We are a start-up that inspects dams, quay walls and fish-farm moorings from small boats.
We need a tethered underwater vehicle (ROV) with a camera and a gripper.

1. 30 vehicles a year, the first three in pilot users' hands within five months.
2. It works at 200 m in fresh and salt water and over silt, sealed to IP68.
3. It stays within 900 x 500 x 550 mm (length, width, height) with tools and tether fittings, and under 30 kg in air. Two people lift it aboard by hand.
4. It holds against a 0.5 m/s head current with 50 m of tether in the stream, and creeps sideways at 0.2 m/s in slack water.
5. It picks up things up to 40 mm across that weigh 1.5 kg in water, hovers level with them, and keeps its hold if power fails.
6. The pilot sees from 50 degrees up to 50 degrees down, with 4000 lumens, and can judge the size of a crack in the picture.
7. Our surface case gives isolated 400 V DC through 200 m of 9 mm tether, 5.3 ohm out and back. The vehicle may draw 1500 W at its end. The case watches for earth faults, so metal around the 400 V must join the tether's earth core.
8. The tether may pull with 1500 N, upward or up and astern.
9. It carries our positioning beacon (42 mm across, 52 mm high, M4 thread in its base) with a view upward.
10. Without power or load it floats up, and it lies level.
11. Worn running parts of the drives can be renewed on site without opening a dry space.
12. Parts and labour aim: 14,000 euros, without the surface case. A small machine shop builds it, with no money for moulds and one fitter.

---

**What the current and the load ask for**

At 0.5 m/s the water presses with 125 Pa. The vehicle's front is about 0.42 x 0.36 m, so it drags with 19 N. The tether, 50 m x 9 mm with a drag factor of 1.2, adds 68 N. I need about 87 N ahead. Sideways at 0.2 m/s, hull and tether together take about 15 N.

The load is harder. Its 14.7 N hangs some 475 mm ahead of midships. Floats above and ballast below put the centre of buoyancy 40 mm over the centre of mass, and at 23.5 kg that rights the vehicle with 9.2 N m at most. The load's moment is 14.7 x 0.475 = 7.0 N m, so one central lift thruster would leave it some 30 degrees nose down. So there are two lift thrusters, 268 mm apart. To hover level the bow one gives 14.7 x 603 / 268 = 33 N, less 1 N of spare buoyancy, while the stern one pushes down with about 20 N. Their bell mouths look up, so their strong direction carries the load.

Four level thrusters stand two forward and two aft, turned 25 degrees. I reckon on 50 N each at 3800 rpm, less 2 N for the struts, so ahead they give 4 x 48 x cos 25° = 174 N. At 45 degrees it would be 136 N. They could also push sideways by working against each other, 4 x 33 x sin 25° = 56 N, but then nothing is left for going ahead. I accept a seventh thruster athwart, so that the pilot has the two motions separately. It gives about 40 N to port and 30 N to starboard.

**A frame without moulds**

A moulded hull is ruled out by the tooling limit. A welded aluminium frame needs a jig, more buoyancy and more protection against corrosion, all of it against the cost aim. I take 12 mm HDPE sheet, cut on a router: it floats, doesn't rust and needs no tool. Two windowed side plates, 600 mm long, carry a deck and a floor by screws into the sheets' edges. Joints that stay shut get thread-forming screws; most that are opened or carry a drive get inserts or lock nuts. Each side plate has a hand slot at both upper corners, with a hollow in the foam behind it for the fingers.

The tether could be tied to the electronics lid, but then every snag would pull on a sealed joint. Instead a 10 mm aluminium bridge spans the side plates, and two HDPE knees keep it upright when the pull is astern. I estimate 137 MPa in it at 1500 N, still to be tested.

**Keeping silt and water out of the drives**

A shaft seal wears in silt, and renewing it opens the motor. A flooded motor lets grit into an air gap of 0.6 mm. So each motor sits in a dry turned aluminium pod and drives the propeller by magnets through a stainless cup with a wall of 1 mm. Nothing that turns is sealed.

The propeller needs 0.32 N m. The driver, limited to 4 A, lets the motor give 0.38; the motor itself is good for 0.42 and the coupling slips at 0.97. The motor's ball bearings carry no propeller thrust, just their 20 N preload, the rotors' weight and the magnets' pull. The thrust goes to silicon carbide rings outside the cup: 50 N on a ring 12 to 18 mm across is 0.35 MPa. Those rings, sleeves and bushes come off with the pod shut. Water enters the hub by gaps of 0.5 mm and leaves by three 3 mm holes, so its way only widens.

Ducts and propellers are printed in PA12. At 210 of each a year, in several variants, print cost beats mould cost, and the duct, its struts and its feet come out in one piece.

**Buoyancy that keeps its trim**

Two aluminium tubes, 100 mm across with a 2 mm wall, lie along the top. A wall of 1.5 mm would buckle at about 22 bar; 2 mm holds to about 45. At 20 bar the hoop stress is 50 MPa, so the tube hardly shrinks and its lift stays. Rigid foam, routed to shape, fills the corners where a cylinder would waste room. Its grade is still to be chosen: 0.2 litres lost at 20 bar would use up the 2 N of spare lift. Slotted steel plates trim the vehicle: three for fresh water, one on each runner and one under the floor on the centre line. On the starboard runner this third plate would balance a gripper set straight. As the gripper slants, its 0.5 kg in water lies some 36 mm nearer the middle, and these 0.18 N m would heel the vehicle by 1 degree. Moved in by 169 mm, the plate takes back 0.16 N m. Sea water lifts 23.7 litres by another 0.59 kg, which takes six more plates at 94 g each in water.

**Electronics and cables**

The thrusters' motors run on 48 V, so a bought 8:1 converter of 1750 W sits under the lid of the housing. The housing is a turned aluminium base, tube and lid with doubled O-rings. Plastic would hold the heat in; here the seven drivers press on the base's floor through thermal pads, with water on its other side. At 200 m the water presses the lid shut with 21 kN, so the four tie screws only hold it at the surface. The lid is earthed to the tether, a wire bonds the tube, and toothed washers under the tie screws bond the base.

Fifteen sockets and a depth sensor stand in a ring under the deck. The thrusters, the four bow lamps, camera, tilt servo, gripper and compass each have their own plugged cable, led clear of the ducts; most of the long ones are tied. The tether has a slack loop between grip and plug, so the plug carries no pull.

**Seeing and gripping**

Camera, spot lamp and two scaling lasers tilt together by 60 degrees each way. Head and servo weigh about 0.55 kg; even with all of it 43 mm off the axis it would need 0.23 N m. The sealed servo gives 0.5 continuously and 1 N m at its peak. Plastic bushes carry both trunnions. Four lamps of 1200 lumens stand at the bow, two high and two low.

For the gripper I weigh a hydraulic ram against an electric screw. The ram needs a pump and a valve; the screw locks itself, since an M6 thread climbs at 3.4 degrees, well under the friction angle. The bought gear motor gives 0.3 N m at its current limit, and the greased screw makes about 530 N of that, between two thrust bearings. At the tips this is 530 x 38 / (2 x 102) = 99 N when shut. The jaws close nearly level, so friction carries the load: at 0.15, two faces hold 30 N against 15 N. The stroke of 16.6 mm takes 4.5 s at 220 rpm. The jaws are acetal between steel cheeks. Open, they leave about 62 mm between the upper tip and the claws.

Set straight ahead, the gripper would have to sit 72 mm to port to clear the bow lift jet, and 1.5 kg would heel the vehicle by about 5 degrees, which no thruster corrects. So its clamps stand 12.3 degrees aslant under the floor. The tail stays to port of the jet, the jaws' pivots lie 16 mm to port, and 75 mm further on the jaws hold the load on the centre line: 16 - 75 x sin 12.3° = 0. The tube passes the mouth of the lift duct by 3 mm, and the front clamp passes the port lamp's clamp by as much.

**One fitter's order of work**

Thrusters, lamps, camera, gripper and floats are built and pressure-tested by themselves. The floor takes runners, lower lamps, thrusters and gripper. The deck takes the housing, which slides in from the bow, then the camera and floats. Floor and deck go between the side plates, foam follows, and cables and tether come last. For service, two long screws jack the lid out of its seals.

**Against the brief**

- First three in five months: to be checked; the delivery times of motors, magnet couplings and converter and the fitter's hours must still be added up. No piece waits for a mould.
- 200 m and IP68: to be tested. The weakest pressure wall, the float tube, is worked out at 45 bar against 20. Most bought fittings are rated for 30 bar, but the lasers, spot lamp, vent plug and tether connector state no depth; their makers must confirm 20 bar, or others be bought. Anodes guard lid, pods and gripper in salt water; a long soak must prove them.
- Size: met, at about 810 x 432 x 475 mm with the tether loop, against 900 x 500 x 550. The jaws stand 200 mm ahead of the side plates, unguarded.
- Mass: to be weighed. The specification carries 19.9 kg, but 23.7 litres floating 2 N light means 23.5 kg ready to dive. Both are under 30, but the 3.6 kg between them must be traced, as it decides the trim.
- Current and sideways speed: to be tested; 174 N against 87, and 30 N at worst against 15.
- Hovering level with the load: to be tested. The load hangs on the centre line, so it doesn't heel the vehicle; fore and aft, the bow thruster lifts with 32 N of its 48 and the stern one pushes down with 20 N of its 33.
- Gripping 1.5 kg and 40 mm: to be tested; the sums hold, and the screw keeps its grip without power. There is no wrist drive: the tube is turned by hand in its clamps. As set, the open jaws clear the bottom by 5 mm; turned upright they open fully only off the bottom.
- View: met, 60 degrees each way against 50. Light: to be measured; reflector and glass take some of the LEDs' 4800 lumens, and 4000 must be left. Lasers 58 mm apart give the scale, once set parallel.
- Power: to be tested. Full thrust with everything on takes 25.4 A x 48 V / 0.95 = 1283 W. With every driver at its limit it is 1496 W, which leaves nothing spare, so the control must cap the drivers' sum. Earthing: to be tested; lid, tube and base are all bonded.
- Tether pull: to be tested. The eye lies behind the centre of mass, so the vehicle hangs nose down from it. It should be lifted by its hand slots.
- Beacon: met. It stands just inside the starboard plate's top edge, its base 8 mm above it, under a thin steel hoop.
- Floating up and lying level: to be tested; 2 N is little, so each vehicle must be trimmed in water, and each change of water needs its plates.
- Wear parts: met for the thrust rings and front sleeve. The bushes are bonded into the propeller, so it is changed whole, and the rear sleeve is held by retaining compound, so its removal on site must be tried. Missed for the motors' ball bearings and the gripper's screw, nut and rod seals, which need a dry space opened. A spare motor pod, its cable long enough for any of the seven places, and a spare gripper, both closed and pressure-tested with their cables, go with each vehicle in its box, to be swapped whole on site; they add to its cost and aren't in the parts list yet. Whether this swap counts as renewal must be asked of the buyer.
- Cost: not costed; parts, spares and hours must be priced against 14,000 euros. Routed sheet, printed ducts, one thruster design used seven times and bought motors serve it.

One more weak spot: most of the cables' plugs outside the housing are told apart only by numbered sleeves and cable lengths. The plugs of the 12 V servo and the 12 V gripper fit the lamps' 48 V sockets, and each must get its own coding.

design.py (build123d, millimetres) builds the pieces and their assembly, and ends with product, the parts list, where each made piece names the folder of its shop programs. Its other words: bodies: what moves as one, the first standing still; joins: how the copies of a body hold; joints: a tree, each at 0 in the pose drawn; flexible: thin and springy; stops: copies that meet at the end of a range; loops: pins that close a linkage; couples: gears, screws, belts and cables; order: each copy with the way it comes from, and how far; show: about six seconds of the product at work; yearly: how many are made in a year; spec: the ratings, loads, sizes and flows of such a product; drives: what moves each axis; tools: tool points with their payload; balances: it walks, flies, swims or balances; harnesses: wires and cables with their ends, holds and runs, cut to length. Part 1 of 4:

FILE: design.py
"""Tethered inspection ROV with tool skid: seven thrusters, tilting camera, four lamps, gripper.

x points to port, y astern, z up; the runners stand on z = 0.
Outlines are lists of (x, y) or (x, y, corner radius). Turned profiles are lists of (diameter, z), or
(diameter, z, radius) where an arc leads to that point, with z rising.

Rated to 200 m (20 bar). The float tubes are its weakest pressure walls, and buckle at 45 bar.
Screws into metal that have no lock nut are fitted with medium threadlocker.
Plastic takes thread-forming screws where a joint stays shut, and inserts or lock nuts where it is opened or carries a drive.
Threads, fits, and the seats of anodes and toothed washers are masked for anodising.
"""
import math
from collections import defaultdict

from build123d import *


# ---------------------------------------------------------------- standard sizes
M3_CLEAR, M4_CLEAR, M5_CLEAR, M6_CLEAR = 3.4, 4.5, 5.5, 6.6
EDGE_THREAD = 15  # depth of M5 in the edge of a metal plate
PILOT, PILOT_DEPTH = 3.6, 22  # for a thread-forming screw 4.8 x 32
INSERT_D, INSERT_L, INSERT_PILOT, INSERT_DEPTH = 8, 10, 7.2, 14  # self-tapping insert M5
WASHER_T, TOOTHED_T, RING_T = 1, 0.5, 0.8  # plain and large washers, toothed washers, ring terminals
CORD, GROOVE_W = 2, 2.8  # O-rings, squeezed 25%
PORT_D, PORT_PITCH, PORT_STUD = 10, 1, 6  # M10 x 1 of penetrators and sockets
BUSH_BORE, BUSH_D, BUSH_L, BUSH_FLANGE, BUSH_T = 8, 10, 5.5, 15, 1  # flanged bush 8 x 10 x 5.5
JOURNAL = 7.95

# ---------------------------------------------------------------- frame
SHEET = 12
EDGE_R = 3
HALF_W = 210
INSIDE = HALF_W - SHEET
RUNNER_HALF, RUNNER_H, RUNNER_T = 282, 74, 25
RUNNER_FACE = INSIDE - RUNNER_T
FLOOR_Z = RUNNER_H
FLOOR_TOP = FLOOR_Z + SHEET
FLOOR_HALF = 280
DECK_Z = 212
DECK_TOP = DECK_Z + SHEET
DECK_BOW, DECK_STERN = -170, 178

# one half of the side plate, as (y, z)
SIDE_EDGE = [(RUNNER_HALF, 60, 10), (300, 340, 14), (146, 359, 10), (126, 347, 10)]
SIDE_WINDOWS = [[(197, 244, 12), (266, 244, 12), (269, 294, 14), (200, 294, 12)],
                [(192, 157, 12), (261, 157, 12), (264, 205, 12), (195, 205, 12)],
                [(188, 91, 12), (257, 91, 12), (260, 135, 12), (191, 135, 12)],
                [(180, 319, 9), (278, 308, 9), (279, 328, 9), (180, 340, 9)]]
UPPER_WINDOW = [(117, 253, 12), (121, 322, 12)]
LOWER_WINDOW = [(146, 88, 12), (155, 211, 12), (82, 211, 8), (62, 195, 8)]
FLOOR_SCREWS = (-272, -245, -188, -170, -40, 0, 40, 170, 188, 245, 272)
RUNNER_SCREWS, RUNNER_SCREW_Z = (-270, -243, -160, -80, 30, 110, 270), 67.5
# Bolts through the floor keep a runner upright: 600 N at its foot is 690 N in each, 4.5 MPa under the washers
RUNNER_BOLTS, RUNNER_BOLT_X = (-256, -144, 144, 256), 182
DECK_SCREWS, GUARD_SCREWS, CLEAT_SCREWS = (-150, 165), (-267, -214), (-45, 45)
SADDLE_SCREWS = (262, 294, 326)
BLOCK_SCREWS, FOOT_SCREW = ((190, 308), (270, 299)), (-208, 236)
BLOCK_PILOT, BLOCK_PILOT_DEPTH = 4, 40
CLEAT_L, CLEAT_H, CLEAT_PITCH = 120, 14, 40
CLEAT_X = INSIDE - RUNNER_T / 2
RUNNER_POCKETS = {-257: 34, -200: 40, -105: 110, 0: 86, 105: 110, 200: 40, 257: 34}  # middle: length
POCKET_H, POCKET_Z, POCKET_DEPTH, POCKET_R = 52, 35, 20, 7
BALLAST_L, BALLAST_H, BALLAST_T, BALLAST_PITCH, BALLAST_SLOT = 120, 40, 3, 60, 26
BALLAST_Y, BALLAST_Z, BALLAST_DEPTH = (-200, 200), 24, 19
# Plates fore and aft on each side, for fresh water; a third lies under the floor on the centre line. Sea water takes six more
BALLAST_STACKS, FLOOR_BALLAST_Y = {-1: (0, 1), 1: (0, 1)}, 216

GUARD_IN, GUARD_BOW = 55, -338
GUARD_SLOT = (130, -311, 100, 16)
GUARD_DRAINS = [(78, -200, 22, 38), (142, -206, 56, 50)]  # the inner one passes the servo's cable
# A rail splices each guard to the deck, so that both camera bushes stand on one plate
RAIL_X, RAIL_W, RAIL_H, RAIL_END, RAIL_DECK_BOLTS, RAIL_GUARD_BOLTS = 102, 10, 12, 8, (-160, -104), (-260, -182)
RAIL_FROM, RAIL_TO = RAIL_GUARD_BOLTS[0] - RAIL_END, RAIL_DECK_BOLTS[-1] + RAIL_END
COMPASS_Y, COMPASS_SIZE, COMPASS_PITCH, COMPASS_FLANGE = 234, (28, 24, 14), 42, 3  # 200 from the 48 V leads
# The bridge carries the tether's 1500 N to the side plates at 137 MPa; two knees keep it upright when the pull is aft.
BRIDGE_Y, BRIDGE_T, BRIDGE_SCREW_Z, BRIDGE_SCREWS = 71, 10, 234, (-173, -72, 72, 173)
BRIDGE_EDGE = [(INSIDE, DECK_TOP), (INSIDE, 248), (169, 248, 5), (157, 243, 8), (121, 243, 20), (88, 278, 10), (40, 288, 20)]
BRIDGE_WINDOW = [(60, 236, 6), (60, 254, 6)]
BRIDGE_EDGE_R = 2  # on the upper stern edge, which the tether's loop leans on
KNEE_X, KNEE_BACK, KNEE_SCREWS_Y, KNEE_SCREWS_Z = 85, BRIDGE_Y - BRIDGE_T / 2, (-108, -39, 36), (234, 266)
KNEE_EDGE = [(KNEE_BACK, DECK_TOP), (KNEE_BACK, 277), (40, 277, 20), (-40, 249, 60), (-118, 249, 5), (-118, DECK_TOP)]
LUG_T, LUG_EYE_D, LUG_RIM, LUG_EYE_Z, LUG_BOLT_X, LUG_BOLT_Z = 6, 12, 8, 305, 22, 272

# ---------------------------------------------------------------- buoyancy
# It displaces 23.7 litres and floats level, about 2 N light; the centre of buoyancy lies 40 above the centre of mass.
FOOT_H = 28
HEAD_ROOM = 11  # for the lamp clamp's screw heads
BLOCK_Z = DECK_TOP + FOOT_H
BLOCK_IN, BLOCK_NEAR, BLOCK_END, FOOT_END = 57, 165, 281, 290
STERN_BLOCK_NEAR = 180
BLOCK_UNDERSIDE, BLOCK_DROP = {-1: BLOCK_Z, 1: 276}, {-1: 0, 1: 10}  # at the bow and stern; the stern block trims it level
BLOCK_TOP, BLOCK_SLOPE = 335, 5  # height at the outer end; the top rises toward midships
BLOCK_R = 5  # of the top's ends
COVE_R, COVE_LIFT = 42, 12  # room for the fingers behind a hand slot
FLOAT_X, FLOAT_Z, FLOAT_D, FLOAT_WALL, FLOAT_HALF = 146, 294, 100, 2, 135
FLOAT_CAP_H, FLOAT_STUB, STRAP_Y = 16, 16, 5
FLOAT_TUBE_L = 2 * (FLOAT_HALF - FLOAT_CAP_H)
FLOAT_SEAT, FLOAT_SEAT_L, FLOAT_SEAL, FLOAT_SEAL_Z = 97, 13, 94, -8  # the caps are sealed by an O-ring and bonded
FLOAT_MOUTH = [(98, 0), (FLOAT_SEAT, 1.5), (FLOAT_SEAT, FLOAT_SEAT_L), (FLOAT_D - 2 * FLOAT_WALL, FLOAT_SEAT_L + 2)]
FLOAT_TUBE_OUT = [(FLOAT_D, 0), (FLOAT_D, FLOAT_TUBE_L)]
FLOAT_TUBE_IN = FLOAT_MOUTH + [(d, FLOAT_TUBE_L - z) for d, z in reversed(FLOAT_MOUTH)]
FLOAT_CAP_GROOVES = [(FLOAT_SEAL, FLOAT_SEAL_Z - GROOVE_W / 2, FLOAT_SEAL_Z + GROOVE_W / 2)]
FLOAT_CAP_OUT = [(95.8, -12), (FLOAT_SEAT - 0.2, -11), (FLOAT_SEAT - 0.2, 0), (FLOAT_D, 0), (FLOAT_D, 2), (72, FLOAT_CAP_H, 14),
                 (FLOAT_STUB - 0.2, FLOAT_CAP_H), (FLOAT_STUB - 0.2, 26), (14, 27)]
FLOAT_CAP_IN = [(91, -12), (91, 2), (74, 10.5, 8.5)]
SADDLE_Y, SADDLE_FOOT_X = FLOAT_HALF + SHEET / 2, 146
SADDLE_EDGE = [(120, DECK_TOP), (160, DECK_TOP), (168, 250, 8), (INSIDE, 250), (INSIDE, 335), (120, 335, 36)]

# ---------------------------------------------------------------- thruster: z from the duct's rim to the tail
POD_D, POD_FRONT, POD_END = 60, 56, 140
NOZZLE_D, NOZZLE_BORE, NOZZLE_L, NOZZLE_HUB_Z, NOZZLE_PCD = 110, 92, 42, 50, 39
LIP_Z = 2.5
# Four screws of its own clamp the barrier cup's flange to the pod, metal on metal; their heads lie in pockets of the nozzle.
# The nozzle sits on that flange, under four more screws with large washers: 14 MPa on the nylon at 0.45 N m
CUP_FLANGE_Z, CUP_FLANGE_D, HEAD_POCKET_D, HEAD_POCKET_DEPTH, NOZZLE_WASHER_D, NOZZLE_WASHER_T = 54.5, 47.8, 6.6, 2.2, 9, 0.8
DUCT_OUT = [(105, 0), (NOZZLE_D, LIP_Z, 2.5), (103, 41), (100, NOZZLE_L, 1.6)]
DUCT_IN = [(105, 0), (NOZZLE_BORE, 14, -19), (NOZZLE_BORE, 29), (100, NOZZLE_L, -24)]  # the exit flares, to draw well astern
DUCT_WALL_D = 101  # struts and feet end here, inside the wall
STRUT_T, STRUT_ROWS = 5, [(22, 53, 16), (DUCT_WALL_D / 2, 31, 16)]  # radius, middle, chord
SHROUD_Z, COLLAR_Z = 44, 62  # the hub reaches over the propeller's hub and the pod's nose
NOZZLE_HUB_OUT = [(51.4, SHROUD_Z), (54, 56, 56), (54, COLLAR_Z)]
NOZZLE_HUB_IN = [(41, SHROUD_Z), (41, NOZZLE_HUB_Z), (29, NOZZLE_HUB_Z), (29, CUP_FLANGE_Z), (48.3, CUP_FLANGE_Z),
                 (48.3, 61.5), (49.3, COLLAR_Z)]
# At 3800 rpm a propeller takes about 0.32 N m (3.4 A) and gives 50 N when it draws through the duct's bell mouth, or 35 N in
# reverse; struts and elbow take 2 N. Going astern, the bow pods stand in 11% of the stern jets, alike on both sides; frame and
# housing stand in 8 to 17% of the sway jet. That leaves 174 N ahead, 113 astern, 96 up, 66 down, 40 to port and 30 to starboard.
PROP_PITCH, BLADES = 54, 3  # 90 across
BLADE_ROWS = [(17.8, 18, 4.5), (25, 28, 3.8), (33, 35, 3), (39, 34, 2.5), (43, 24, 2.1), (44.6, 11, 1.6)]  # radius, chord, thickness
STATOR_Z, STATOR_D, STATOR_L, STATOR_BORE, ROTOR_BORE = 90, 50, 14, 35, 26  # frameless motor 50 x 14
FRONT_BEARING_Z, REAR_BEARING_Z = 64, 79  # 688 and 6800, pressed on (k5) and slid in (H7), one on each side of the pod's wall
# Each inner ring is pressed home on a shoulder of the shaft. The front outer ring floats on a wave washer, which preloads both
# bearings with 20 N and is still 0.7 from flat, so no press goes through the balls
BEARING_W, WAVE_D, WAVE_BORE, WAVE_T, WAVE_H = 5, 15.6, 12.8, 0.2, 0.9
FRONT_SHOULDER, REAR_SHOULDER = FRONT_BEARING_Z + BEARING_W, REAR_BEARING_Z + BEARING_W
WAVE_SEAT, POD_NECK = FRONT_SHOULDER + WAVE_H, 13
CIRCLIP_Z, CIRCLIP_T, CIRCLIP_BORE = 63.1, 0.8, 7.6  # DIN 471 8 x 0.8
MAGNET_Z, MAGNET_L = 11, 30  # the coupling slips at three times the propeller's torque
MAGNET_END = MAGNET_Z + MAGNET_L
MAGNET_HUB_END, MAGNET_SCREW_Z, SHAFT_FLAT, SHAFT_FLAT_W = 48, 44.5, 2.5, 5
# The propeller runs on two ceramic bushes ahead of its magnets and a laminate bush behind them, each on a ceramic sleeve:
# nothing rubs on the barrier cup, and both sleeves are renewed with the pod shut. The propeller's screw clamps the front sleeve
# between two lapped thrust rings, which bear 0.35 MPa at 3 m/s; the rear one is held by retaining compound
FACE_D, FACE_T, CERAMIC_D, CERAMIC_L, CERAMIC_FLANGE, CERAMIC_SEAT, END_PLAY = 18, 2, 16, 4, 1.5, 16.2, 0.2
CUP_NOSE_Z, CUP_D, CUP_BORE, HUB_D, HUB_END = 8, 25, 23, 39, 46.5
SPINDLE_D, SLEEVE_D, SLEEVE_L, SLEEVE_PLAY = 8, 12, 12, 0.05
CUP_JOURNAL, CUP_SLEEVE_Z, CUP_SLEEVE_L = 28, 42, 7
SLEEVE_Z = CUP_NOSE_Z - FACE_T - SLEEVE_L
SPINDLE_Z = SLEEVE_Z - FACE_T + 0.2  # it ends inside the outer thrust ring
WEB_FROM, WEB_TO = SLEEVE_Z + END_PLAY + CERAMIC_FLANGE, SLEEVE_Z + SLEEVE_L - END_PLAY - CERAMIC_FLANGE
HUB_BUSH_OUT = [(33.4, MAGNET_END), (34, MAGNET_END + 0.3), (34, HUB_END)]  # bonded on a mandrel, in line with the other two
HUB_BUSH_IN = [(CUP_JOURNAL + 0.2, MAGNET_END), (CUP_JOURNAL + 0.2, HUB_END - 0.3), (CUP_JOURNAL + 0.8, HUB_END)]
# Three radial holes in the chamber's outer wall pump the hub out, with 16 kPa against the propeller's 9, whichever way it turns.
# Water comes in by the hub bush's grooves, and its way only widens, so that grit leaves with it: 0.5 there, 0.7 at the magnets, 3 in the holes
CHAMBER_D, FLUSH_D, FLUSH_Z, FLUTES, FLUTE_W, FLUTE_R, FLUTE_DEPTH = 27, 3, 9, 6, 4, 1, 0.4
FLUTE_AT = HUB_BUSH_IN[0][0] / 2 + FLUTE_DEPTH - FLUTE_R
POD_PORT_Z, POD_FLAT, POD_FLAT_W = 115, 29, 18
ANODE_D, ANODE_STUD, POD_ANODE_Z, POD_ANODE_FLAT = 12, 4, 75, 26.5
TAIL_THREAD = (52, 1.5, 121, 131)  # M52 x 1.5
POD_OUT = [(47, POD_FRONT), (48, 56.5), (48, 62), (POD_D, 88, 60), (POD_D, 139.5), (59, POD_END)]
POD_NOSE_IN = [(29, POD_FRONT), (28, 57.4), (28, FRONT_BEARING_Z), (16.6, FRONT_BEARING_Z), (16.01, 64.3), (16.01, WAVE_SEAT), (POD_NECK, WAVE_SEAT)]
POD_SEATS = [(POD_NECK, 72), (17, 72), (17, REAR_BEARING_Z), (19.01, REAR_BEARING_Z), (19.01, REAR_SHOULDER), (20, 84.5)]
POD_ROOM = [(48.4, 84.5), (48.4, STATOR_Z), (50.05, STATOR_Z), (50.05, 105), (50.4, 106), (50.4, 121), (52, 121),
            (52, 131), (54, 131), (54, 138.5), (55, POD_END)]
TAIL_OUT = [(50, 122), (52, 123), (52, 132), (53.9, 132), (53.9, POD_END), (POD_D, POD_END), (POD_D, 146), (0, 176, 30)]
TAIL_IN = [(42, 122), (42, 154), (25, 167, 22)]
TAIL_SEAL_Z, TAIL_SEAL = 136, 51
TAIL_PIN_D, TAIL_PIN_DEPTH, TAIL_PIN_Z = 5.2, 4.5, 145  # for a hook spanner DIN 1810 B 58-62
TAIL_GROOVES = [(49.8, 129, 132), (TAIL_SEAL, TAIL_SEAL_Z - GROOVE_W / 2, TAIL_SEAL_Z + GROOVE_W / 2)]
CUP_OUT = [(7.4, SPINDLE_Z), (SPINDLE_D - 0.03, SPINDLE_Z + 0.3), (SPINDLE_D - 0.03, CUP_NOSE_Z), (24, CUP_NOSE_Z), (CUP_D - 0.04, CUP_NOSE_Z + 0.5),
           (CUP_D - 0.04, CUP_SLEEVE_Z + CUP_SLEEVE_L), (27, CUP_SLEEVE_Z + CUP_SLEEVE_L), (27, CUP_FLANGE_Z), (CUP_FLANGE_D, CUP_FLANGE_Z),
           (CUP_FLANGE_D, POD_FRONT), (27.95, POD_FRONT), (27.95, 62.5), (27, 63.5)]
CUP_IN = [(4, SPINDLE_Z), (4, 2.5), (0, 2.5), (0, CUP_NOSE_Z + 2), (CUP_BORE, CUP_NOSE_Z + 2), (CUP_BORE, 63.5)]
CUP_SEAL_Z, CUP_SEAL = 60, 25
CUP_GROOVES = [(CUP_SEAL, CUP_SEAL_Z - GROOVE_W / 2, CUP_SEAL_Z + GROOVE_W / 2)]
SHAFT_OUT = [(5.2, 21), (5.98, 21.4), (5.98, MAGNET_HUB_END), (7.8, MAGNET_HUB_END), (7.8, 61), (8.005, 61.5), (8.005, FRONT_SHOULDER),
             (9.6, FRONT_SHOULDER), (9.6, 78), (10.005, 78.5), (10.005, REAR_SHOULDER), (12.5, REAR_SHOULDER), (12.5, 86), (28, 86), (28, 88),
             (25.97, 88), (25.97, 105.5), (25, 106)]
SHAFT_IN = [(0, 89), (22, 89), (22, 106)]
CIRCLIP_SLOT = 0.9
SHAFT_GROOVES = [(CIRCLIP_BORE, CIRCLIP_Z, CIRCLIP_Z + CIRCLIP_SLOT)]

TOE = 25  # of the four level thrusters; the ducts are open, so the propellers are run only in the water
LEVEL_Z, SWAY_Z = 148, 122
BOW_RIM, STERN_RIM = (102, -192), (142, 118)
SWAY_RIM = (100, 20)  # inboard of the port thrusters' jets and intakes
# The lift ducts' bell mouths look up. To hover level with 1.5 kg in the jaws, the bow one lifts with 32 N of its 48,
# and the stern one pushes down with 20 N of its 33.
LIFT_Y, WELL_D = (-140, 128), 104
# Each nozzle stands on feet of its own, outside its jet, with four screws from below the floor
LEG_W, LEG_SCREWS, LEVEL_LEG_X, SWAY_LEG_X, LIFT_LUG_R, LIFT_LUG_H = 16, (13, 33), 28, 56, 63, 17
CLAMP_WALL, SLIT, EAR_UP, EAR_DOWN, PINCH_X, CLAMP_FILLET, FOOT_PITCH = 8, 6.5, 13, 12, 40, 3.5, 46

CAN_Y = -15
CAN_BOTTOM, CAN_FLOOR, CAN_FLANGE_TOP, LID_Z, LID_TOP, LID_CEILING = 154, 165, 232, 307, 315, 303
CAN_BORE, TUBE_BORE, TUBE_D, FLANGE_D, CAN_PCD, CAN_NECK = 106, 116, 122, 148, 138, 120.4
SPIGOT_D, CAN_SEAL = 115.9, 113
SEAL_STEPS = (4.5, 9.5)
FLATS, FLAT_R, FLAT_FROM, FLAT_TO, SOCKET_Z, SOCKET_H = 16, 59, 191, 211, 201, 12
TIE_ANGLES, MOUNT_ANGLES = (45, 135, 225, 315), (11.25, 56.25, 123.75, 168.75)
BASE_OUT = [(110, CAN_BOTTOM), (114, 156), (114, FLAT_FROM), (CAN_NECK, FLAT_FROM), (CAN_NECK, DECK_TOP),
            (FLANGE_D, DECK_TOP), (FLANGE_D, CAN_FLANGE_TOP), (SPIGOT_D, CAN_FLANGE_TOP), (SPIGOT_D, 245), (115, 246)]
BASE_IN = [(0, CAN_FLOOR), (CAN_BORE, CAN_FLOOR), (CAN_BORE, 245.5), (107, 246)]
BASE_GROOVES = [(CAN_SEAL, CAN_FLANGE_TOP + s - GROOVE_W / 2, CAN_FLANGE_TOP + s + GROOVE_W / 2) for s in SEAL_STEPS]
CAN_TUBE_OUT = [(TUBE_D, CAN_FLANGE_TOP), (TUBE_D, LID_Z)]
CAN_TUBE_IN = [(117.4, CAN_FLANGE_TOP), (TUBE_BORE, 234), (TUBE_BORE, 305), (117.4, LID_Z)]
LID_OUT = [(115, 293), (SPIGOT_D, 294), (SPIGOT_D, LID_Z), (FLANGE_D, LID_Z), (FLANGE_D, 314.5), (147, LID_TOP)]
LID_IN = [(107, 293), (CAN_BORE, 293.5), (CAN_BORE, LID_CEILING)]
LID_GROOVES = [(CAN_SEAL, LID_Z - s - GROOVE_W / 2, LID_Z - s + GROOVE_W / 2) for s in SEAL_STEPS]
TETHER_PORT, DATA_PORT, VENT_PORT, ANODE_AT = (10, -37), (40, -22), (-22, -38), (-42, -14)
JACK_ANGLES = (0, 180)  # two M5 x 100 screws, run down here onto the base's flange, lift the lid square out of its seals
BRICK_Y, BRICK_SIZE, BRICK_HOLES = 10, (61, 58, 12.7), (50.8, 48.3)  # half brick
# The pigtails pass the power board's edge, so that it is plugged and unplugged at the mouth of the base.
BOARD_T, POWER_BOARD_D, CONTROL_BOARD_W, CONTROL_BOARD_R, POST_PITCH = 1.6, 98, 64, 18, 43
FUSE_AT, FUSE_SIZE, FUSE_BASE, FUSE_TAGS = (-40, 4), (12, 28, 14), 6, 22
EARTH_AT, BOND_AT = (41, 16), (-12, 45)
BOND_LUG_X, BOND_LUG_Z, BOND_LUG_R, BOND_LUG_H, BOND_RIB = -52, 278, 5, 7, 115  # the ledge for the tube's earth screw, milled from a turned rib
SHORT_POST, LONG_POST, POST_WASHER = 6, 50, 0.5
POWER_Z = CAN_FLOOR + SHORT_POST
CONTROL_Z = POWER_Z + BOARD_T + POST_WASHER + LONG_POST
HEADER_R, INLET_R, INLET_PITCH, INLET_D = 43, 42, 8, 3.8
DRIVER_R, DRIVER_SIZE, PAD_T = 28, (12, 17, 5), 1.5  # the thermal pads are squeezed to 1
BRAKE_AT, BRAKE_SIZE = (2, -6), (16, 21, 5)
# what plugs into each flat, counted from the bow round by port
SOCKETS = {1: "camera", 2: "gripper", 3: "port bow", 4: "port upper lamp", 5: "port stern", 6: "port lower lamp",
           7: "stern lift", 9: "starboard stern", 10: "starboard lower lamp", 11: "sway",
           12: "starboard upper lamp", 13: "starboard bow", 14: "servo", 15: "bow lift"}
DEPTH_FLAT, COMPASS_FLAT = 0, 8
DRIVER_FLATS = (3, 5, 7, 9, 11, 13, 15)
# each cable tie passes through a pair of holes: face, x, y, the cable's direction
UNDER_DECK, ON_THE_FLOOR, UNDER_FLOOR, TIE_PITCH = ("Deck", DECK_Z, -1), ("Floor", FLOOR_TOP, 1), ("Floor", FLOOR_Z, -1), 12
CABLE_POST, CABLE_POST_D, CABLE_POST_H = (68, -146), 15, 15  # the camera's cable is tied to it
TIES = {"servo": [(UNDER_DECK, -80, -152, 90)], "sway": [(ON_THE_FLOOR, -80, -42, 0)],
        "port stern": [(UNDER_DECK, 116, 60, 90), (UNDER_DECK, 84, 160, 90)], "starboard stern": [(UNDER_DECK, -76, 160, 90)],
        "compass": [(UNDER_DECK, 66, 110, 90), (UNDER_DECK, 46, 190, 125)]}
for side, name in ((1, "port"), (-1, "starboard")):
    TIES[name + " upper lamp"] = [(UNDER_DECK, side * 134, -39, 90), (UNDER_DECK, side * 164, -158, 90)]
    TIES[name + " lower lamp"] = [(UNDER_FLOOR, side * 116, y, 90 + side * slant) for y, slant in ((82, 45), (-38, 0), (-150, 0))]

# ---------------------------------------------------------------- lamps and camera: z = 0 at the body's front face
GLASS_D, GLASS_T, GLASS_SEAL = 36, 6, 35
GLASS_OUT = [(34.8, 0), (GLASS_D, 1.6), (GLASS_D, GLASS_T)]  # the ground bevel leads it through its seal
BEZEL_THREAD = (43, 1)  # M43 x 1
BEZEL_OUT = [(46, -9), (47, -8.5), (47, 1.5), (45, 2.5)]
BEZEL_IN = [(43, -9), (43, 0), (33, 0), (33, 1), (36, 2.5)]
BEZEL_RELIEF = (43.4, -2, 0)
FRONT_OUT = [(43, -9.5), (43, -0.7), (41.6, 0)]
FRONT_IN = [(36.1, -GLASS_T), (36.1, -0.5), (36.7, 0)]
FRONT_RELIEF, GLASS_GROOVE = (41.6, -9.5, -7.5), (39, -3 - GROOVE_W / 2, -3 + GROOVE_W / 2)
LAMP_D, LAMP_L, LED_Z = 36, 46, -18.5  # the reflector stays 0.5 clear of the glass
LAMP_OUT = [(34, -LAMP_L), (LAMP_D, -45), (LAMP_D, -23), (47, -15), (47, -9.5), *FRONT_OUT]
LAMP_IN = [(PORT_D, -LAMP_L), (PORT_D, -38), (24, -38), (24, LED_Z), (31, LED_Z), (31, -GLASS_T), *FRONT_IN]
LAMP_Y, LAMP_CLAMP_Y, LAMP_DROP, UPPER_LAMP_X, LOWER_LAMP_X = -292, -258, 24, 167, 112
CAMERA_D, CAMERA_L, CAMERA_FRONT, CAMERA_PORT_X, MODULE_Z = 50, 68, 33, 8.5, -36
CAMERA_OUT = [(46, -CAMERA_L), (CAMERA_D, -66), (CAMERA_D, -10.5), (48, -9.5), *FRONT_OUT]
CAMERA_IN = [(0, -62), (29, -62), (29, MODULE_Z), (32.1, MODULE_Z), (32.1, -GLASS_T), *FRONT_IN]
TILT_Y, TILT_Z, TILT, TILT_SWING = -248, 241, 15, 60
CRADLE_T, CRADLE_HALF, CRADLE_PLAY = 20, 41.5, 0.2
SPOT_UP, SPOT_STEM, LASER_AT, LASER_D = 43, 20, (29, 31), 16
TRUNNION_FROM, TRUNNION_L, TRUNNION_SCREW_X = 29, 25, 35
TRUNNION_OUT = [(7, 0), (JOURNAL, 0.5), (JOURNAL, 24.7), (7.4, TRUNNION_L)]
TANG_SLOT, TANG_DEPTH = 3, 3.5  # takes the two flats of the servo's shaft
CHEEK_SCREWS, SERVO_SCREWS = (-266, -228), (-14, 34)

# ---------------------------------------------------------------- gripper: z forward from the jaw pivots, jaws open along y
# It slants, so that the tail clears the bow lift's jet and the jaws hold their load on the centre line
GRIP_AT, GRIP_SLANT = (16, -400, 30), 12.3
GRIP_ROLL, GRIP_D = 85, 36  # so rolled, the open claws and their screws stay 5 above the runners' soles
GRIP_CLAMPS, GRIP_CLAMP_T, BAND_D, BAND_L = (-162, -192), 20, 39.5, 9.8  # a band of the tube lies between the clamps
BAND_Z = sum(GRIP_CLAMPS) / 2
# At the current limit the motor gives 0.3 N m and the greased M6 screw 530 N; the screw locks itself. The jaws' tails cross,
# so the rod pulls them shut, 38 to 46 mm a radian: 99 N at the tips when shut and 120 N when open, less the pins' friction.
# At 200 m the water adds 100 N to that pull. The links stay 55 degrees or more out of line with the tails.
PIVOT_Y, JAW_TAIL, LINK_L, LINK_W, LINK_T, JAW_OPEN = 11, (-13, -22), 24, 8.5, 3, 22
ROD_PIN_Z = JAW_TAIL[1] - math.sqrt(LINK_L ** 2 - JAW_TAIL[0] ** 2)
STROKE, OVERTRAVEL, LEAD = 16.6, 2, 1  # the guide slots run on past both ends: the tips meet when shut, and a buffer ends the opening
PIN_D, PIN_EYE, PIN_SEAT, LINK_PLAY = 4, 4.1, 3.97, 0.1  # reamed; the tail pins are pressed in
JAW_T = {"upper": 12, "lower": 17}  # cut from planed sheet, within 0.1; the claws pass the upper tip with 2.5 to spare on each side
JAW_CHEEK_T, JAW_BOLTS, JAW_R = 2, (14, 25, 36), 1.5
SPACER_T = (JAW_T["lower"] - JAW_T["upper"]) / 2
FORK_GAP, FORK_W, FORK_ROOT = 21.4, 29.8, -50
JAW_EDGE = [(3, 8), (18, 8, 3), (18, 44, 3), (15, 50, 6), (17, 74, 60), (11, 102, 7), (0, 102), (0, 92),
            (7, 74, 20), (3, 46, 10)]
CLAW_T, CLAW_BOLTS = 6, ((10, 82), (6, 95))
CLAW_EDGE = [(16, 76, 3), (12, 104, 9), (-16, 106, 3), (-16, 99, 3), (0, 91, 8), (5, 76, 3)]
HEAD_D, HEAD_BACK, TUBE_MOUTH, HEAD_ANODE_Z = 44, -82, -64, -11
HEAD_THREAD, LOCK_THREAD, TUBE_THREAD = (31, 1, HEAD_BACK, -74), (31, 1, -109, -103), (31, 1, -112, -73)  # M31 x 1
GLAND_THREAD, GLAND_SEAT = (20, 1, HEAD_BACK, -70), (20, 1, HEAD_BACK, -68)  # M20 x 1
HEAD_SEAL_Z, HEAD_SEAL = -68, 29
HEAD_OUT = [(29.6, HEAD_BACK), (31, -81.3), (31, -72), (31.95, -72), (31.95, TUBE_MOUTH), (GRIP_D, TUBE_MOUTH), (HEAD_D, -54),
            (HEAD_D, 4), (38, 7)]
HEAD_IN = [(20, HEAD_BACK), (20, -66), (17.4, -66), (16, -64), (16, -53), (10, -53), (10, 7)]
HEAD_GROOVES = [(29.6, -74, -72), (HEAD_SEAL, HEAD_SEAL_Z - GROOVE_W / 2, HEAD_SEAL_Z + GROOVE_W / 2)]
# The stainless rod runs in a plastic gland, and touches no aluminium
ROD_D, ROD_SEALS, GLAND_BORE, GLAND_SEAL, GLAND_SEAL_Z = 8, (-71, -76), 8.1, 13, -59
GLAND_OUT = [(18.6, HEAD_BACK), (20, -81.3), (20, -70.7), (18.6, -70), (18.6, -67), (15.9, -67), (15.9, -54), (15, -53)]
GLAND_IN = [(9, HEAD_BACK), (GLAND_BORE, -81), (GLAND_BORE, -53)]
GLAND_GROOVES = [(GLAND_SEAL, GLAND_SEAL_Z - GROOVE_W / 2, GLAND_SEAL_Z + GROOVE_W / 2)]
GLAND_RECESSES = [(11.2, z - GROOVE_W / 2, z + GROOVE_W / 2) for z in ROD_SEALS]
GLAND_HOLES = [(k * 6.8, 0) for k in (-1, 1)]
GRIP_END, GRIP_MOTOR_Z, MOUNT_L, MOTOR_PCD = -262, -154, 24, 22
GRIP_TUBE_OUT = [(32, GRIP_END), (GRIP_D, GRIP_END + 2), (GRIP_D, BAND_Z - BAND_L / 2), (BAND_D, BAND_Z - BAND_L / 2),
                 (BAND_D, BAND_Z + BAND_L / 2), (GRIP_D, BAND_Z + BAND_L / 2), (GRIP_D, TUBE_MOUTH)]
GRIP_TUBE_IN = [(PORT_D, GRIP_END), (PORT_D, GRIP_END + PORT_STUD), (28.5, GRIP_END + PORT_STUD), (28.5, GRIP_MOTOR_Z),
                (29.9, GRIP_MOTOR_Z), (29.9, -112), (31, -112), (31, -73), (32, -73), (32, -65.4), (33, TUBE_MOUTH)]
MOUNT_OUT = [(29.4, 0), (29.8, 0.2), (29.8, MOUNT_L)]
MOUNT_IN = [(16.1, 0), (16.1, 2.5), (14, 2.5), (14, MOUNT_L)]
# The nut's collar turns between two bearings 51101, so that it undoes with under half the torque that tightened it.
# The lock ring clamps the motor mount in the tube, and is bored to the height of their stack
THRUST_H, SET_SCREW_Z, KEY_HOLE, NUT_COLLAR = 9, -145, 4, (-121, -118)
LOCK_RING_OUT = [(29.6, GRIP_MOTOR_Z + MOUNT_L), (29.6, -109.7), (31, -109), (31, -103.7), (29.6, -103)]
LOCK_RING_IN = [(26.8, GRIP_MOTOR_Z + MOUNT_L), (26.2, -129.5), (26.2, -109), (17, -109), (17, -103)]
SPANNER_HOLES, SPANNER_D, SPANNER_DEPTH = [(k * 11.5, 0, LOCK_RING_OUT[-1][1]) for k in (-1, 1)], 2.5, 3
NUT_THREAD, ROD_THREAD = (6, LEAD, -121, -108), (6, LEAD, -135, -107.6)
LEAD_NUT_OUT = [(11.4, -151), (11.9, -150.7), (11.9, -125.5), (12.01, -125), (12.01, NUT_COLLAR[0]), (20, NUT_COLLAR[0]),
                (20, NUT_COLLAR[1]), (12.01, NUT_COLLAR[1]), (12.01, -114), (11.9, -113.5), (11.9, -108.3), (11.4, -108)]
LEAD_NUT_IN = [(6.03, -151), (6.03, -121), (6, -121), (6, -108)]
BUFFER_D, BUFFER_H = 15, 5
BUFFER_Z = HEAD_BACK - STROKE - BUFFER_H
# The tongue and its shoulders pass inside the seals, which close to 7.2; a cone of 17 degrees then opens them.
TONGUE_D, TONGUE_W, TONGUE_FROM, ROD_LEAD_IN = 6.8, 4.4, -48, 2
ROD_OUT = [(4.6, -135), (6, -134.3), (6, BUFFER_Z - 2), (BUFFER_D, BUFFER_Z - 2), (BUFFER_D, BUFFER_Z), (ROD_D, BUFFER_Z),
           (ROD_D, TONGUE_FROM - 0.5 - ROD_LEAD_IN), (TONGUE_D, TONGUE_FROM - 0.5), (TONGUE_D, -38), (6, -37)]
ROD_RELIEF = (4.7, BUFFER_Z - 4, BUFFER_Z - 2)

# ---------------------------------------------------------------- beacon and tether
BEACON_AT, BEACON_Z, BEACON_D, BEACON_H = (-150, -87), 355, 42, 52
BEACON_WAIST, WAIST_FROM, WAIST_TO, BEACON_TIE_W, BEACON_TIE_T = 39, 10, 14, 3.6, 1.1
BRACKET_T, BRACKET_W, BRACKET_REACH, BRACKET_DROP = 3, 80, 86, 27
BRACKET_BOLTS, BRACKET_BOLT_Z = (-32, 0, 32), 336
HOOP_D, HOOP_W, HOOP_H, HOOP_R, HOOP_BELOW, HOOP_THREAD = 6, 56, 60, 12, 10, 17
BAIL_D, BAIL_W, BAIL_H, BAIL_R, BAIL_BELOW, BAIL_THREAD, BAIL_OUT, BAIL_ANGLE = 5, 52, 51, 24, 14, 20, 63, -15
BAIL = Rot(0, 0, BAIL_ANGLE) * Pos(0, -BAIL_OUT, LID_TOP)
BAIL_LEGS = [BAIL * Pos(k * BAIL_W / 2, 0) for k in (-1, 1)]
TETHER_D, PLUG_H, GRIP_LEAN, TETHER_GRIP_L = 9, 117, 23, 168


# ================================================================ sketches
def outline(points):
    """A polygon with rounded corners."""
    if sum(a[0] * b[1] - a[1] * b[0] for a, b in zip(points, points[1:] + points[:1])) < 0:
        points = points[::-1]
    with BuildSketch(mode=Mode.PRIVATE) as sketch:
        Polygon(*[p[:2] for p in points], align=None)
        for x, y, radius in (p for p in points if len(p) == 3):
            fillet(sketch.vertices().sort_by_distance((x, y, 0))[0], radius)
    return sketch.sketch


def flipped(points):
    return [(-p[0], *p[1:]) for p in reversed(points)]


def symmetric(half):
    return half + flipped(half)


def half_section(outside, inside=(), grooves=(), recesses=()):
    """What is revolved about z. Grooves are cut from outside and recesses from inside: (diameter, from, to)."""
    inside = list(inside)
    if not inside or inside[0][1] > outside[0][1]:
        inside.insert(0, (0, outside[0][1]))
    if inside[-1][1] < outside[-1][1]:
        inside += [(0, inside[-1][1]), (0, outside[-1][1])]
    with BuildSketch(Plane.XZ, mode=Mode.PRIVATE) as sketch:
        with BuildLine():
            ends = [(inside[0], outside[0][:2]), (inside[-1], outside[-1][:2])]
            for a, b in [*zip(outside, outside[1:]), *zip(inside, inside[1:]), *ends]:
                start, end = (a[0] / 2, a[1]), (b[0] / 2, b[1])
                if len(b) == 3:
                    RadiusArc(start, end, -b[2])
                elif start != end:
                    Line(start, end)
        make_face()
        for cuts, side in ((grooves, Align.MIN), (recesses, Align.MAX)):
            for d, z0, z1 in cuts:
                with Locations((d / 2, z0)):
                    Rectangle(d / 2, z1 - z0, align=(side, Align.MIN), mode=Mode.SUBTRACT)
    return sketch.sketch


UP = (Align.CENTER, Align.CENTER, Align.MIN)
DOWN = (Align.CENTER, Align.CENTER, Align.MAX)


def facing(at, normal, x_dir=None):
    return Plane(origin=at, x_dir=x_dir, z_dir=normal).location


def polar(radius, angle):
    return radius * math.cos(math.radians(angle)), radius * math.sin(math.radians(angle))


def turned(outside, inside=(), grooves=(), recesses=()):
    with BuildPart() as piece:
        revolve(half_section(outside, inside, grooves, recesses), Axis.Z)
    return piece.part


def ring(bore, d, height):
    return turned([(d, 0), (d, height)], [(bore, 0), (bore, height)])


# ================================================================ where the units stand
def level_thruster(side, rim, toe):
    """Local x, the side of the cable port, looks inboard."""
    axis = Vector(side * math.sin(math.radians(toe)), math.cos(math.radians(toe)), 0)
    return facing((side * rim[0], rim[1], LEVEL_Z), axis, axis.cross(Vector(0, 0, -side)))


THRUSTERS = {"starboard bow": level_thruster(-1, BOW_RIM, TOE), "port bow": level_thruster(1, BOW_RIM, TOE),
             "starboard stern": level_thruster(-1, STERN_RIM, -TOE), "port stern": level_thruster(1, STERN_RIM, -TOE),
             "sway": facing((*SWAY_RIM, SWAY_Z), (-1, 0, 0), (0, -1, 0)),
             "bow lift": facing((0, LIFT_Y[0], FLOOR_TOP), (0, 0, 1), (0, -1, 0)),
             "stern lift": facing((0, LIFT_Y[1], FLOOR_TOP), (0, 0, 1), (0, 1, 0))}
LEFT_HANDED = ("port bow", "starboard stern", "stern lift")
LEVEL = list(THRUSTERS)[:4]


def leg_feet(x, drop):
    return [facing((k * x, -drop, z), (0, -1, 0)) for k in (-1, 1) for z in LEG_SCREWS]


LEVEL_LEGS, SWAY_LEGS = (LEVEL_LEG_X, LEVEL_Z - FLOOR_TOP), (SWAY_LEG_X, SWAY_Z - FLOOR_TOP)
FEET = {"Nozzle": leg_feet(*LEVEL_LEGS), "Sway nozzle": leg_feet(*SWAY_LEGS),
        "Lift nozzle": [facing((*polar(LIFT_LUG_R, 45 + 90 * k), 0), (0, 0, -1)) for k in range(4)]}


def nozzle_of(name):
    """The piece and its place; to starboard it is turned over, so that its feet look down."""
    piece = "Nozzle" if name in LEVEL else name.split()[-1].capitalize() + " nozzle"
    return piece, THRUSTERS[name] * Rot(0, 0, 180 * name.startswith("starboard"))


def nozzle_screws(name):
    piece, place = nozzle_of(name)
    return [tuple((place * foot).position)[:2] for foot in FEET[piece]]


def hanging_clamp(x, y, z, ears):
    return facing((x, y, z), (0, ears, 0), (ears, 0, 0))


def foot_screws(clamp_place):
    return [tuple((clamp_place * Pos(k * FOOT_PITCH / 2, 0)).position)[:2] for k in (-1, 1)]


SIDES = {-1: "starboard", 1: "port"}
UPPER_CLAMPS = {s: hanging_clamp(s * UPPER_LAMP_X, LAMP_CLAMP_Y, DECK_Z - LAMP_DROP, -s) for s in SIDES}
LOWER_CLAMPS = {s: hanging_clamp(s * LOWER_LAMP_X, LAMP_CLAMP_Y, FLOOR_Z - LAMP_DROP, s) for s in SIDES}
GRIP_LINE = Pos(GRIP_AT) * Rot(0, 0, -GRIP_SLANT)
GRIPPER_CLAMPS = [GRIP_LINE * hanging_clamp(0, -z, 0, -1) for z in GRIP_CLAMPS]
CAMERA = Pos(0, TILT_Y, TILT_Z) * Rot(90 + TILT, 0, 0)
GRIPPER = GRIP_LINE * Rot(90, 0, 0) * Rot(0, 0, -GRIP_ROLL)
CAN = Pos(0, CAN_Y, 0)


def flat(number):
    """The middle of a flat of the housing's base, looking out."""
    return Rot(0, 0, number * 360 / FLATS) * facing((0, -FLAT_R, SOCKET_Z), (0, -1, 0), (1, 0, 0))


# ================================================================ frame
SIDE_HOLES = ([(y, FLOOR_Z + SHEET / 2) for y in FLOOR_SCREWS] + [(y, RUNNER_SCREW_Z) for y in RUNNER_SCREWS]
              + [(y, DECK_Z + SHEET / 2) for y in DECK_SCREWS + GUARD_SCREWS]
              + [(y, DECK_Z - CLEAT_H / 2) for y in CLEAT_SCREWS] + [(BRIDGE_Y, BRIDGE_SCREW_Z)]
              + [(k * SADDLE_Y, z) for k in (-1, 1) for z in SADDLE_SCREWS])
FOAM_HOLES = [(k * y, z) for k in (-1, 1) for y, z in BLOCK_SCREWS] + [FOOT_SCREW]
BRACKET_HOLES = [(BEACON_AT[1] + y, BRACKET_BOLT_Z) for y in BRACKET_BOLTS]


def edge_holes(points, normal, thickness=SHEET):
    return [facing((x, y, thickness / 2), (*normal, 0)) for x, y in points]


FLOOR_EDGE_HOLES = [h for s in SIDES for h in edge_holes([(s * INSIDE, y) for y in FLOOR_SCREWS], (s, 0))]
DECK_EDGE_HOLES = [h for s in SIDES for h in edge_holes([(s * INSIDE, y) for y in DECK_SCREWS], (s, 0))]
GUARD_EDGE_HOLES = (edge_holes([(INSIDE, y) for y in GUARD_SCREWS], (1, 0))
                    + edge_holes([(GUARD_IN, y) for y in CHEEK_SCREWS], (-1, 0)))
SADDLE_EDGE_HOLES = (edge_holes([(INSIDE, z) for z in SADDLE_SCREWS], (1, 0))
                     + edge_holes([(SADDLE_FOOT_X, DECK_TOP)], (0, -1)))

BRIDGE_EDGE_HOLES = ([h for s in SIDES for h in edge_holes([(s * INSIDE, BRIDGE_SCREW_Z)], (s, 0), BRIDGE_T)]
                     + edge_holes([(x, DECK_TOP) for x in BRIDGE_SCREWS], (0, -1), BRIDGE_T))
EYE_CHAMFER = 1.5  # it spares the rope
LUG_BOLTS = [(s * LUG_BOLT_X, LUG_BOLT_Z) for s in SIDES]
KNEE_BOLTS = [(s * KNEE_X, z) for s in SIDES for z in KNEE_SCREWS_Z]
KNEE_EDGE_HOLES = (edge_holes([(KNEE_BACK, z) for z in KNEE_SCREWS_Z], (1, 0))
                   + edge_holes([(y, DECK_TOP) for y in KNEE_SCREWS_Y], (0, -1)))
KNEE_PILOT_DEPTH = PILOT_DEPTH + 1
CLEAT_EDGE_HOLES = edge_holes([(k * CLEAT_PITCH / 2, CLEAT_H / 2) for k in (-1, 1)], (0, 1), RUNNER_T)
RUNNER_HOLES = [(y, RUNNER_SCREW_Z) for y in RUNNER_SCREWS]
RUNNER_TOP_HOLES = [facing((y, RUNNER_H, INSIDE - RUNNER_BOLT_X), (0, 1, 0)) for y in RUNNER_BOLTS]
BALLAST_HOLES = [(y + k * BALLAST_PITCH / 2, BALLAST_Z) for y in BALLAST_Y for k in (-1, 1)]


def side_plate_shape():
    with BuildSketch(mode=Mode.PRIVATE) as shape:
        add(outline(symmetric(SIDE_EDGE)))
        for window in [symmetric(UPPER_WINDOW), symmetric(LOWER_WINDOW), *SIDE_WINDOWS, *map(flipped, SIDE_WINDOWS)]:
            add(outline(window), mode=Mode.SUBTRACT)
    return shape.sketch


def make_side_plate():
    with BuildPart() as plate:
        extrude(side_plate_shape(), SHEET)
        fillet(plate.edges().filter_by(Plane.XY), EDGE_R)
        with Locations(*SIDE_HOLES, *FOAM_HOLES, *BRACKET_HOLES):
            Hole(M5_CLEAR / 2)
    return plate.part


def make_runner():
    """The pockets lie on the inboard face. Both runners have the holes of both sides."""
    with BuildPart() as runner:
        extrude(outline(symmetric([(RUNNER_HALF, 0, 4), (RUNNER_HALF, RUNNER_H)])), RUNNER_T)
        with BuildSketch(Plane.XY.offset(RUNNER_T)):
            for y, length in RUNNER_POCKETS.items():
                with Locations((y, POCKET_Z)):
                    RectangleRounded(length, POCKET_H, POCKET_R)
        extrude(amount=-POCKET_DEPTH, mode=Mode.SUBTRACT)
        with Locations(*{*RUNNER_HOLES, *flipped(RUNNER_HOLES)}):
            Hole(PILOT / 2)
        with Locations(*[(y, z, RUNNER_T) for y, z in BALLAST_HOLES]):
            Hole(INSERT_PILOT / 2, BALLAST_DEPTH)
        with Locations(*RUNNER_TOP_HOLES):
            Hole(M5_CLEAR / 2, RUNNER_H - POCKET_Z)
    return runner.part


FLOOR_RIM = RUNNER_FACE - 2
FLOOR_OPENINGS = [[(134, -15, 8), (FLOOR_RIM, -15, 8), (FLOOR_RIM, 75, 8), (134, 75, 8)],
                  [(60, 88, 8), (102, 88, 8), (84, 146, 8), (64, 146, 8)],
                  [(62, -132, 8), (FLOOR_RIM, -132, 8), (FLOOR_RIM, -48, 8), (100, -48, 8), (88, -62, 8), (62, -62, 8)],
                  [(126, 98, 8), (FLOOR_RIM, 98, 8), (FLOOR_RIM, 126, 8), (126, 126, 8)],
                  [(80, 182, 8), (FLOOR_RIM, 182, 8), (FLOOR_RIM, 258, 8), (80, 258, 8)],
                  [(110, -244, 8), (FLOOR_RIM, -244, 8), (FLOOR_RIM, -206, 8), (110, -206, 8)]]  # port half
FLOOR_MIDDLE = [[(44, -72, 10), (54, -25, 8), (106, -25, 6), (106, 65, 6), (56, 65, 10), (44, 60, 10)], [(62, 240, 8), (62, 262, 8)],
                [(16, -262, 10), (16, -208, 10)]]
FLOOR_NOZZLE_HOLES = [p for name in THRUSTERS for p in nozzle_screws(name)]
FLOOR_LAMP_HOLES = [p for place in LOWER_CLAMPS.values() for p in foot_screws(place)]
FLOOR_GRIPPER_HOLES = [p for place in GRIPPER_CLAMPS for p in foot_screws(place)]
FLOOR_RUNNER_HOLES = [(s * RUNNER_BOLT_X, y) for s in SIDES for y in RUNNER_BOLTS]
FLOOR_BALLAST_HOLES = [(s * BALLAST_PITCH / 2, FLOOR_BALLAST_Y) for s in SIDES]


def tie_holes(plate):
    return [(x + k * dx, y + k * dy) for ties in TIES.values() for face, x, y, angle in ties if face[0] == plate
            for dx, dy in [polar(TIE_PITCH / 2, angle + 90)] for k in (-1, 1)]


def make_floor():
    with BuildPart() as floor:
        with BuildSketch():
            Rectangle(2 * INSIDE, 2 * FLOOR_HALF)
            for opening in [*FLOOR_OPENINGS, *map(flipped, FLOOR_OPENINGS), *map(symmetric, FLOOR_MIDDLE)]:
                add(outline(opening), mode=Mode.SUBTRACT)
            with Locations(*[(0, y) for y in LIFT_Y]):
                Circle(WELL_D / 2, mode=Mode.SUBTRACT)
        extrude(amount=SHEET)
        with Locations(*FLOOR_NOZZLE_HOLES, *FLOOR_LAMP_HOLES, *FLOOR_GRIPPER_HOLES, *FLOOR_RUNNER_HOLES, *FLOOR_BALLAST_HOLES,
                       *tie_holes("Floor")):
            Hole(M5_CLEAR / 2)
        with Locations(*FLOOR_EDGE_HOLES):
            Hole(PILOT / 2, PILOT_DEPTH)
    return floor.part


DECK_SLOT = 121  # the housing slides in from the bow
DECK_OPENINGS = [[(116, -122, 10), (170, -122, 10), (170, -48, 10), (96, -48, 10), (96, -88, 8), (116, -88, 8)],
                 [(96, -30, 10), (170, -30, 10), (170, 54, 10), (96, 54, 10)],
                 [(96, 88, 10), (170, 88, 10), (170, 125, 10), (96, 125, 10)]]  # port half
DECK_TONGUE = [(76, DECK_STERN, 10), (32, COMPASS_Y + 16, 8)]  # it carries the compass
TONGUE_WINDOW = [(32, 194, 8), (32, 218, 8)]
COMPASS_HOLES = [(s * COMPASS_PITCH / 2, COMPASS_Y) for s in SIDES]
DECK_RAIL_HOLES = [(s * RAIL_X, y) for s in SIDES for y in RAIL_DECK_BOLTS]
CAN_HOLES = [(x, y + CAN_Y) for x, y in (polar(CAN_PCD / 2, a) for a in MOUNT_ANGLES)]
BRIDGE_HOLES, KNEE_HOLES = [(x, BRIDGE_Y) for x in BRIDGE_SCREWS], [(s * KNEE_X, y) for s in SIDES for y in KNEE_SCREWS_Y]
SADDLE_HOLES = [(s * SADDLE_FOOT_X, k * SADDLE_Y) for s in SIDES for k in (-1, 1)]
CLEAT_HOLES = [(s * CLEAT_X, k * CLEAT_PITCH / 2) for s in SIDES for k in (-1, 1)]


def make_deck():
    with BuildPart() as deck:
        with BuildSketch():
            add(outline(symmetric([(INSIDE, DECK_BOW), (INSIDE, DECK_STERN), *DECK_TONGUE])))
            with Locations((0, DECK_BOW)):
                SlotCenterToCenter(2 * (CAN_Y - DECK_BOW), DECK_SLOT, 90, mode=Mode.SUBTRACT)
            for opening in [*DECK_OPENINGS, *map(flipped, DECK_OPENINGS), symmetric(TONGUE_WINDOW)]:
                add(outline(opening), mode=Mode.SUBTRACT)
            with Locations((0, LIFT_Y[1])):
                Circle(WELL_D / 2, mode=Mode.SUBTRACT)
        extrude(amount=SHEET)
        with Locations(*CAN_HOLES, *BRIDGE_HOLES, *KNEE_HOLES, *SADDLE_HOLES, *CLEAT_HOLES, *DECK_RAIL_HOLES, *COMPASS_HOLES,
                       *tie_holes("Deck"), CABLE_POST):
            Hole(M5_CLEAR / 2)
        with Locations(*DECK_EDGE_HOLES):
            Hole(PILOT / 2, PILOT_DEPTH)
    return deck.part


def make_deck_cleat():
    with BuildPart() as cleat:
        Box(CLEAT_L, CLEAT_H, RUNNER_T, align=UP)
        with Locations(*[(y, 0) for y in CLEAT_SCREWS]):
            Hole(PILOT / 2)
        with Locations(*CLEAT_EDGE_HOLES):
            Hole(M5_CLEAR / 2)
    return cleat.part


def guard_shape():
    with BuildSketch(mode=Mode.PRIVATE) as shape:
        add(outline([(GUARD_IN, GUARD_BOW, 10), (INSIDE, GUARD_BOW, 20), (INSIDE, DECK_BOW, 5), (GUARD_IN, DECK_BOW, 5)]))
        with Locations(GUARD_SLOT[:2]):
            SlotOverall(*GUARD_SLOT[2:], mode=Mode.SUBTRACT)
        for x, y, *size in GUARD_DRAINS:
            with Locations((x, y)):
                RectangleRounded(*size, 8, mode=Mode.SUBTRACT)
    return shape.sketch


def make_lamp_guard():
    with BuildPart() as guard:
        extrude(guard_shape(), SHEET)
        fillet(guard.edges().filter_by(Plane.XY), EDGE_R)
        with Locations(*foot_screws(UPPER_CLAMPS[1]), *[(RAIL_X, y) for y in RAIL_GUARD_BOLTS]):
            Hole(M5_CLEAR / 2)
        with Locations(*GUARD_EDGE_HOLES):
            Hole(PILOT / 2, PILOT_DEPTH)
    return guard.part


def make_guard_rail():
    with BuildPart() as rail:
        with Locations((0, (RAIL_FROM + RAIL_TO) / 2)):
            Box(RAIL_W, RAIL_TO - RAIL_FROM, RAIL_H, align=UP)
        with Locations(*[(0, y) for y in RAIL_GUARD_BOLTS + RAIL_DECK_BOLTS]):
            Hole(5 / 2)
    return rail.part


def make_float_saddle():
    with BuildPart() as saddle:
        extrude(outline(SADDLE_EDGE), SHEET)
        with Locations((FLOAT_X, FLOAT_Z)):
            Hole(FLOAT_STUB / 2)
        with Locations(*SADDLE_EDGE_HOLES):
            Hole(PILOT / 2, PILOT_DEPTH)
    return saddle.part


def make_tether_bridge():
    with BuildPart() as bridge:
        extrude(outline(symmetric(BRIDGE_EDGE)), BRIDGE_T)
        stern_edges = bridge.faces().sort_by(Axis.Z)[0].outer_wire().edges()
        fillet([e for e in stern_edges if e.bounding_box().min.Y > BRIDGE_SCREW_Z], BRIDGE_EDGE_R)
        extrude(outline(symmetric(BRIDGE_WINDOW)), BRIDGE_T, mode=Mode.SUBTRACT)
        with Locations(*LUG_BOLTS, *KNEE_BOLTS):
            Hole(M5_CLEAR / 2)
        with Locations(*BRIDGE_EDGE_HOLES):
            Hole(5 / 2, EDGE_THREAD)
    return bridge.part


def make_bridge_knee():
    with BuildPart() as knee:
        extrude(outline(KNEE_EDGE), SHEET)
        with Locations(*KNEE_EDGE_HOLES):
            Hole(PILOT / 2, KNEE_PILOT_DEPTH)
    return knee.part


def make_tether_lug():
    with BuildPart() as lug:
        with BuildSketch():
            add(outline(symmetric([(38, LUG_BOLT_Z - 10, 6), (12, LUG_EYE_Z + 5)])))
            with Locations((0, LUG_EYE_Z)):
                Circle(LUG_EYE_D / 2 + LUG_RIM)
                Circle(LUG_EYE_D / 2, mode=Mode.SUBTRACT)
        extrude(amount=LUG_T)
        with Locations(*LUG_BOLTS):
            Hole(M5_CLEAR / 2)
        chamfer(lug.edges().filter_by(GeomType.CIRCLE).filter_by(lambda e: e.is_closed and e.radius > M5_CLEAR), EYE_CHAMFER)
    return lug.part


def make_ballast():
    with BuildPart() as ballast:
        with BuildSketch():
            RectangleRounded(BALLAST_L, BALLAST_H, 5)
            with GridLocations(BALLAST_PITCH, 0, 2, 1):
                SlotOverall(BALLAST_SLOT, 6, mode=Mode.SUBTRACT)
        extrude(amount=BALLAST_T)
    return ballast.part


def clamp_feet(height):
    return edge_holes([(k * FOOT_PITCH / 2, -height) for k in (-1, 1)], (0, -1), 0)


def slit_clamp(bore, height, thickness, width, pilot, depth):
    """A ring about z with a foot at -y; a bolt across the slit at +x draws it shut."""
    ear = PINCH_X + 7
    with BuildPart() as clamp:
        with BuildSketch() as shape:
            Circle(bore / 2 + CLAMP_WALL)
            with Locations((0, -height)):
                Rectangle(width, height, align=UP[1:])
                Rectangle(2 * ear, bore, align=DOWN[1:], mode=Mode.SUBTRACT)
            add(outline([(0, -EAR_DOWN), (ear, -EAR_DOWN), (ear, EAR_UP), (0, EAR_UP)]))
            add(outline([(-width / 2, 0), (0, 0), polar(bore / 2 + CLAMP_WALL, 145)]))
            fillet([v for v in shape.vertices() if 1 < abs(v.Y) < height - 1 and 0 < v.X < ear - 1], CLAMP_FILLET)
            Circle(bore / 2, mode=Mode.SUBTRACT)
            Rectangle(ear, SLIT, align=(Align.MIN, Align.CENTER), mode=Mode.SUBTRACT)
        extrude(amount=thickness / 2, both=True)
        with Locations(facing((PINCH_X, 0, 0), (0, 1, 0))):
            Hole(M5_CLEAR / 2)
        with Locations(*clamp_feet(height)):
            Hole(pilot / 2, depth)
    return clamp.part


LAMP_CLAMP = (LAMP_D, LAMP_DROP, SHEET, 58, PILOT, PILOT_DEPTH)
GRIPPER_CLAMP = (GRIP_D, FLOOR_Z - GRIP_AT[2], GRIP_CLAMP_T, 62, INSERT_PILOT, INSERT_DEPTH)


def make_lamp_clamp():
    return slit_clamp(*LAMP_CLAMP)


def make_gripper_clamp():
    return slit_clamp(*GRIPPER_CLAMP)


# ================================================================ buoyancy
def block_top(end):
    """The sloping top of the blocks at the bow (-1) or stern (1)."""
    return Pos(0, end * BLOCK_END, BLOCK_TOP - BLOCK_DROP[end]) * Rot(-end * BLOCK_SLOPE, 0, 0)


def block_pilots(sides, end):
    return [facing((s * INSIDE, end * y, z), (s, 0, 0)) for s in sides for y, z in BLOCK_SCREWS]
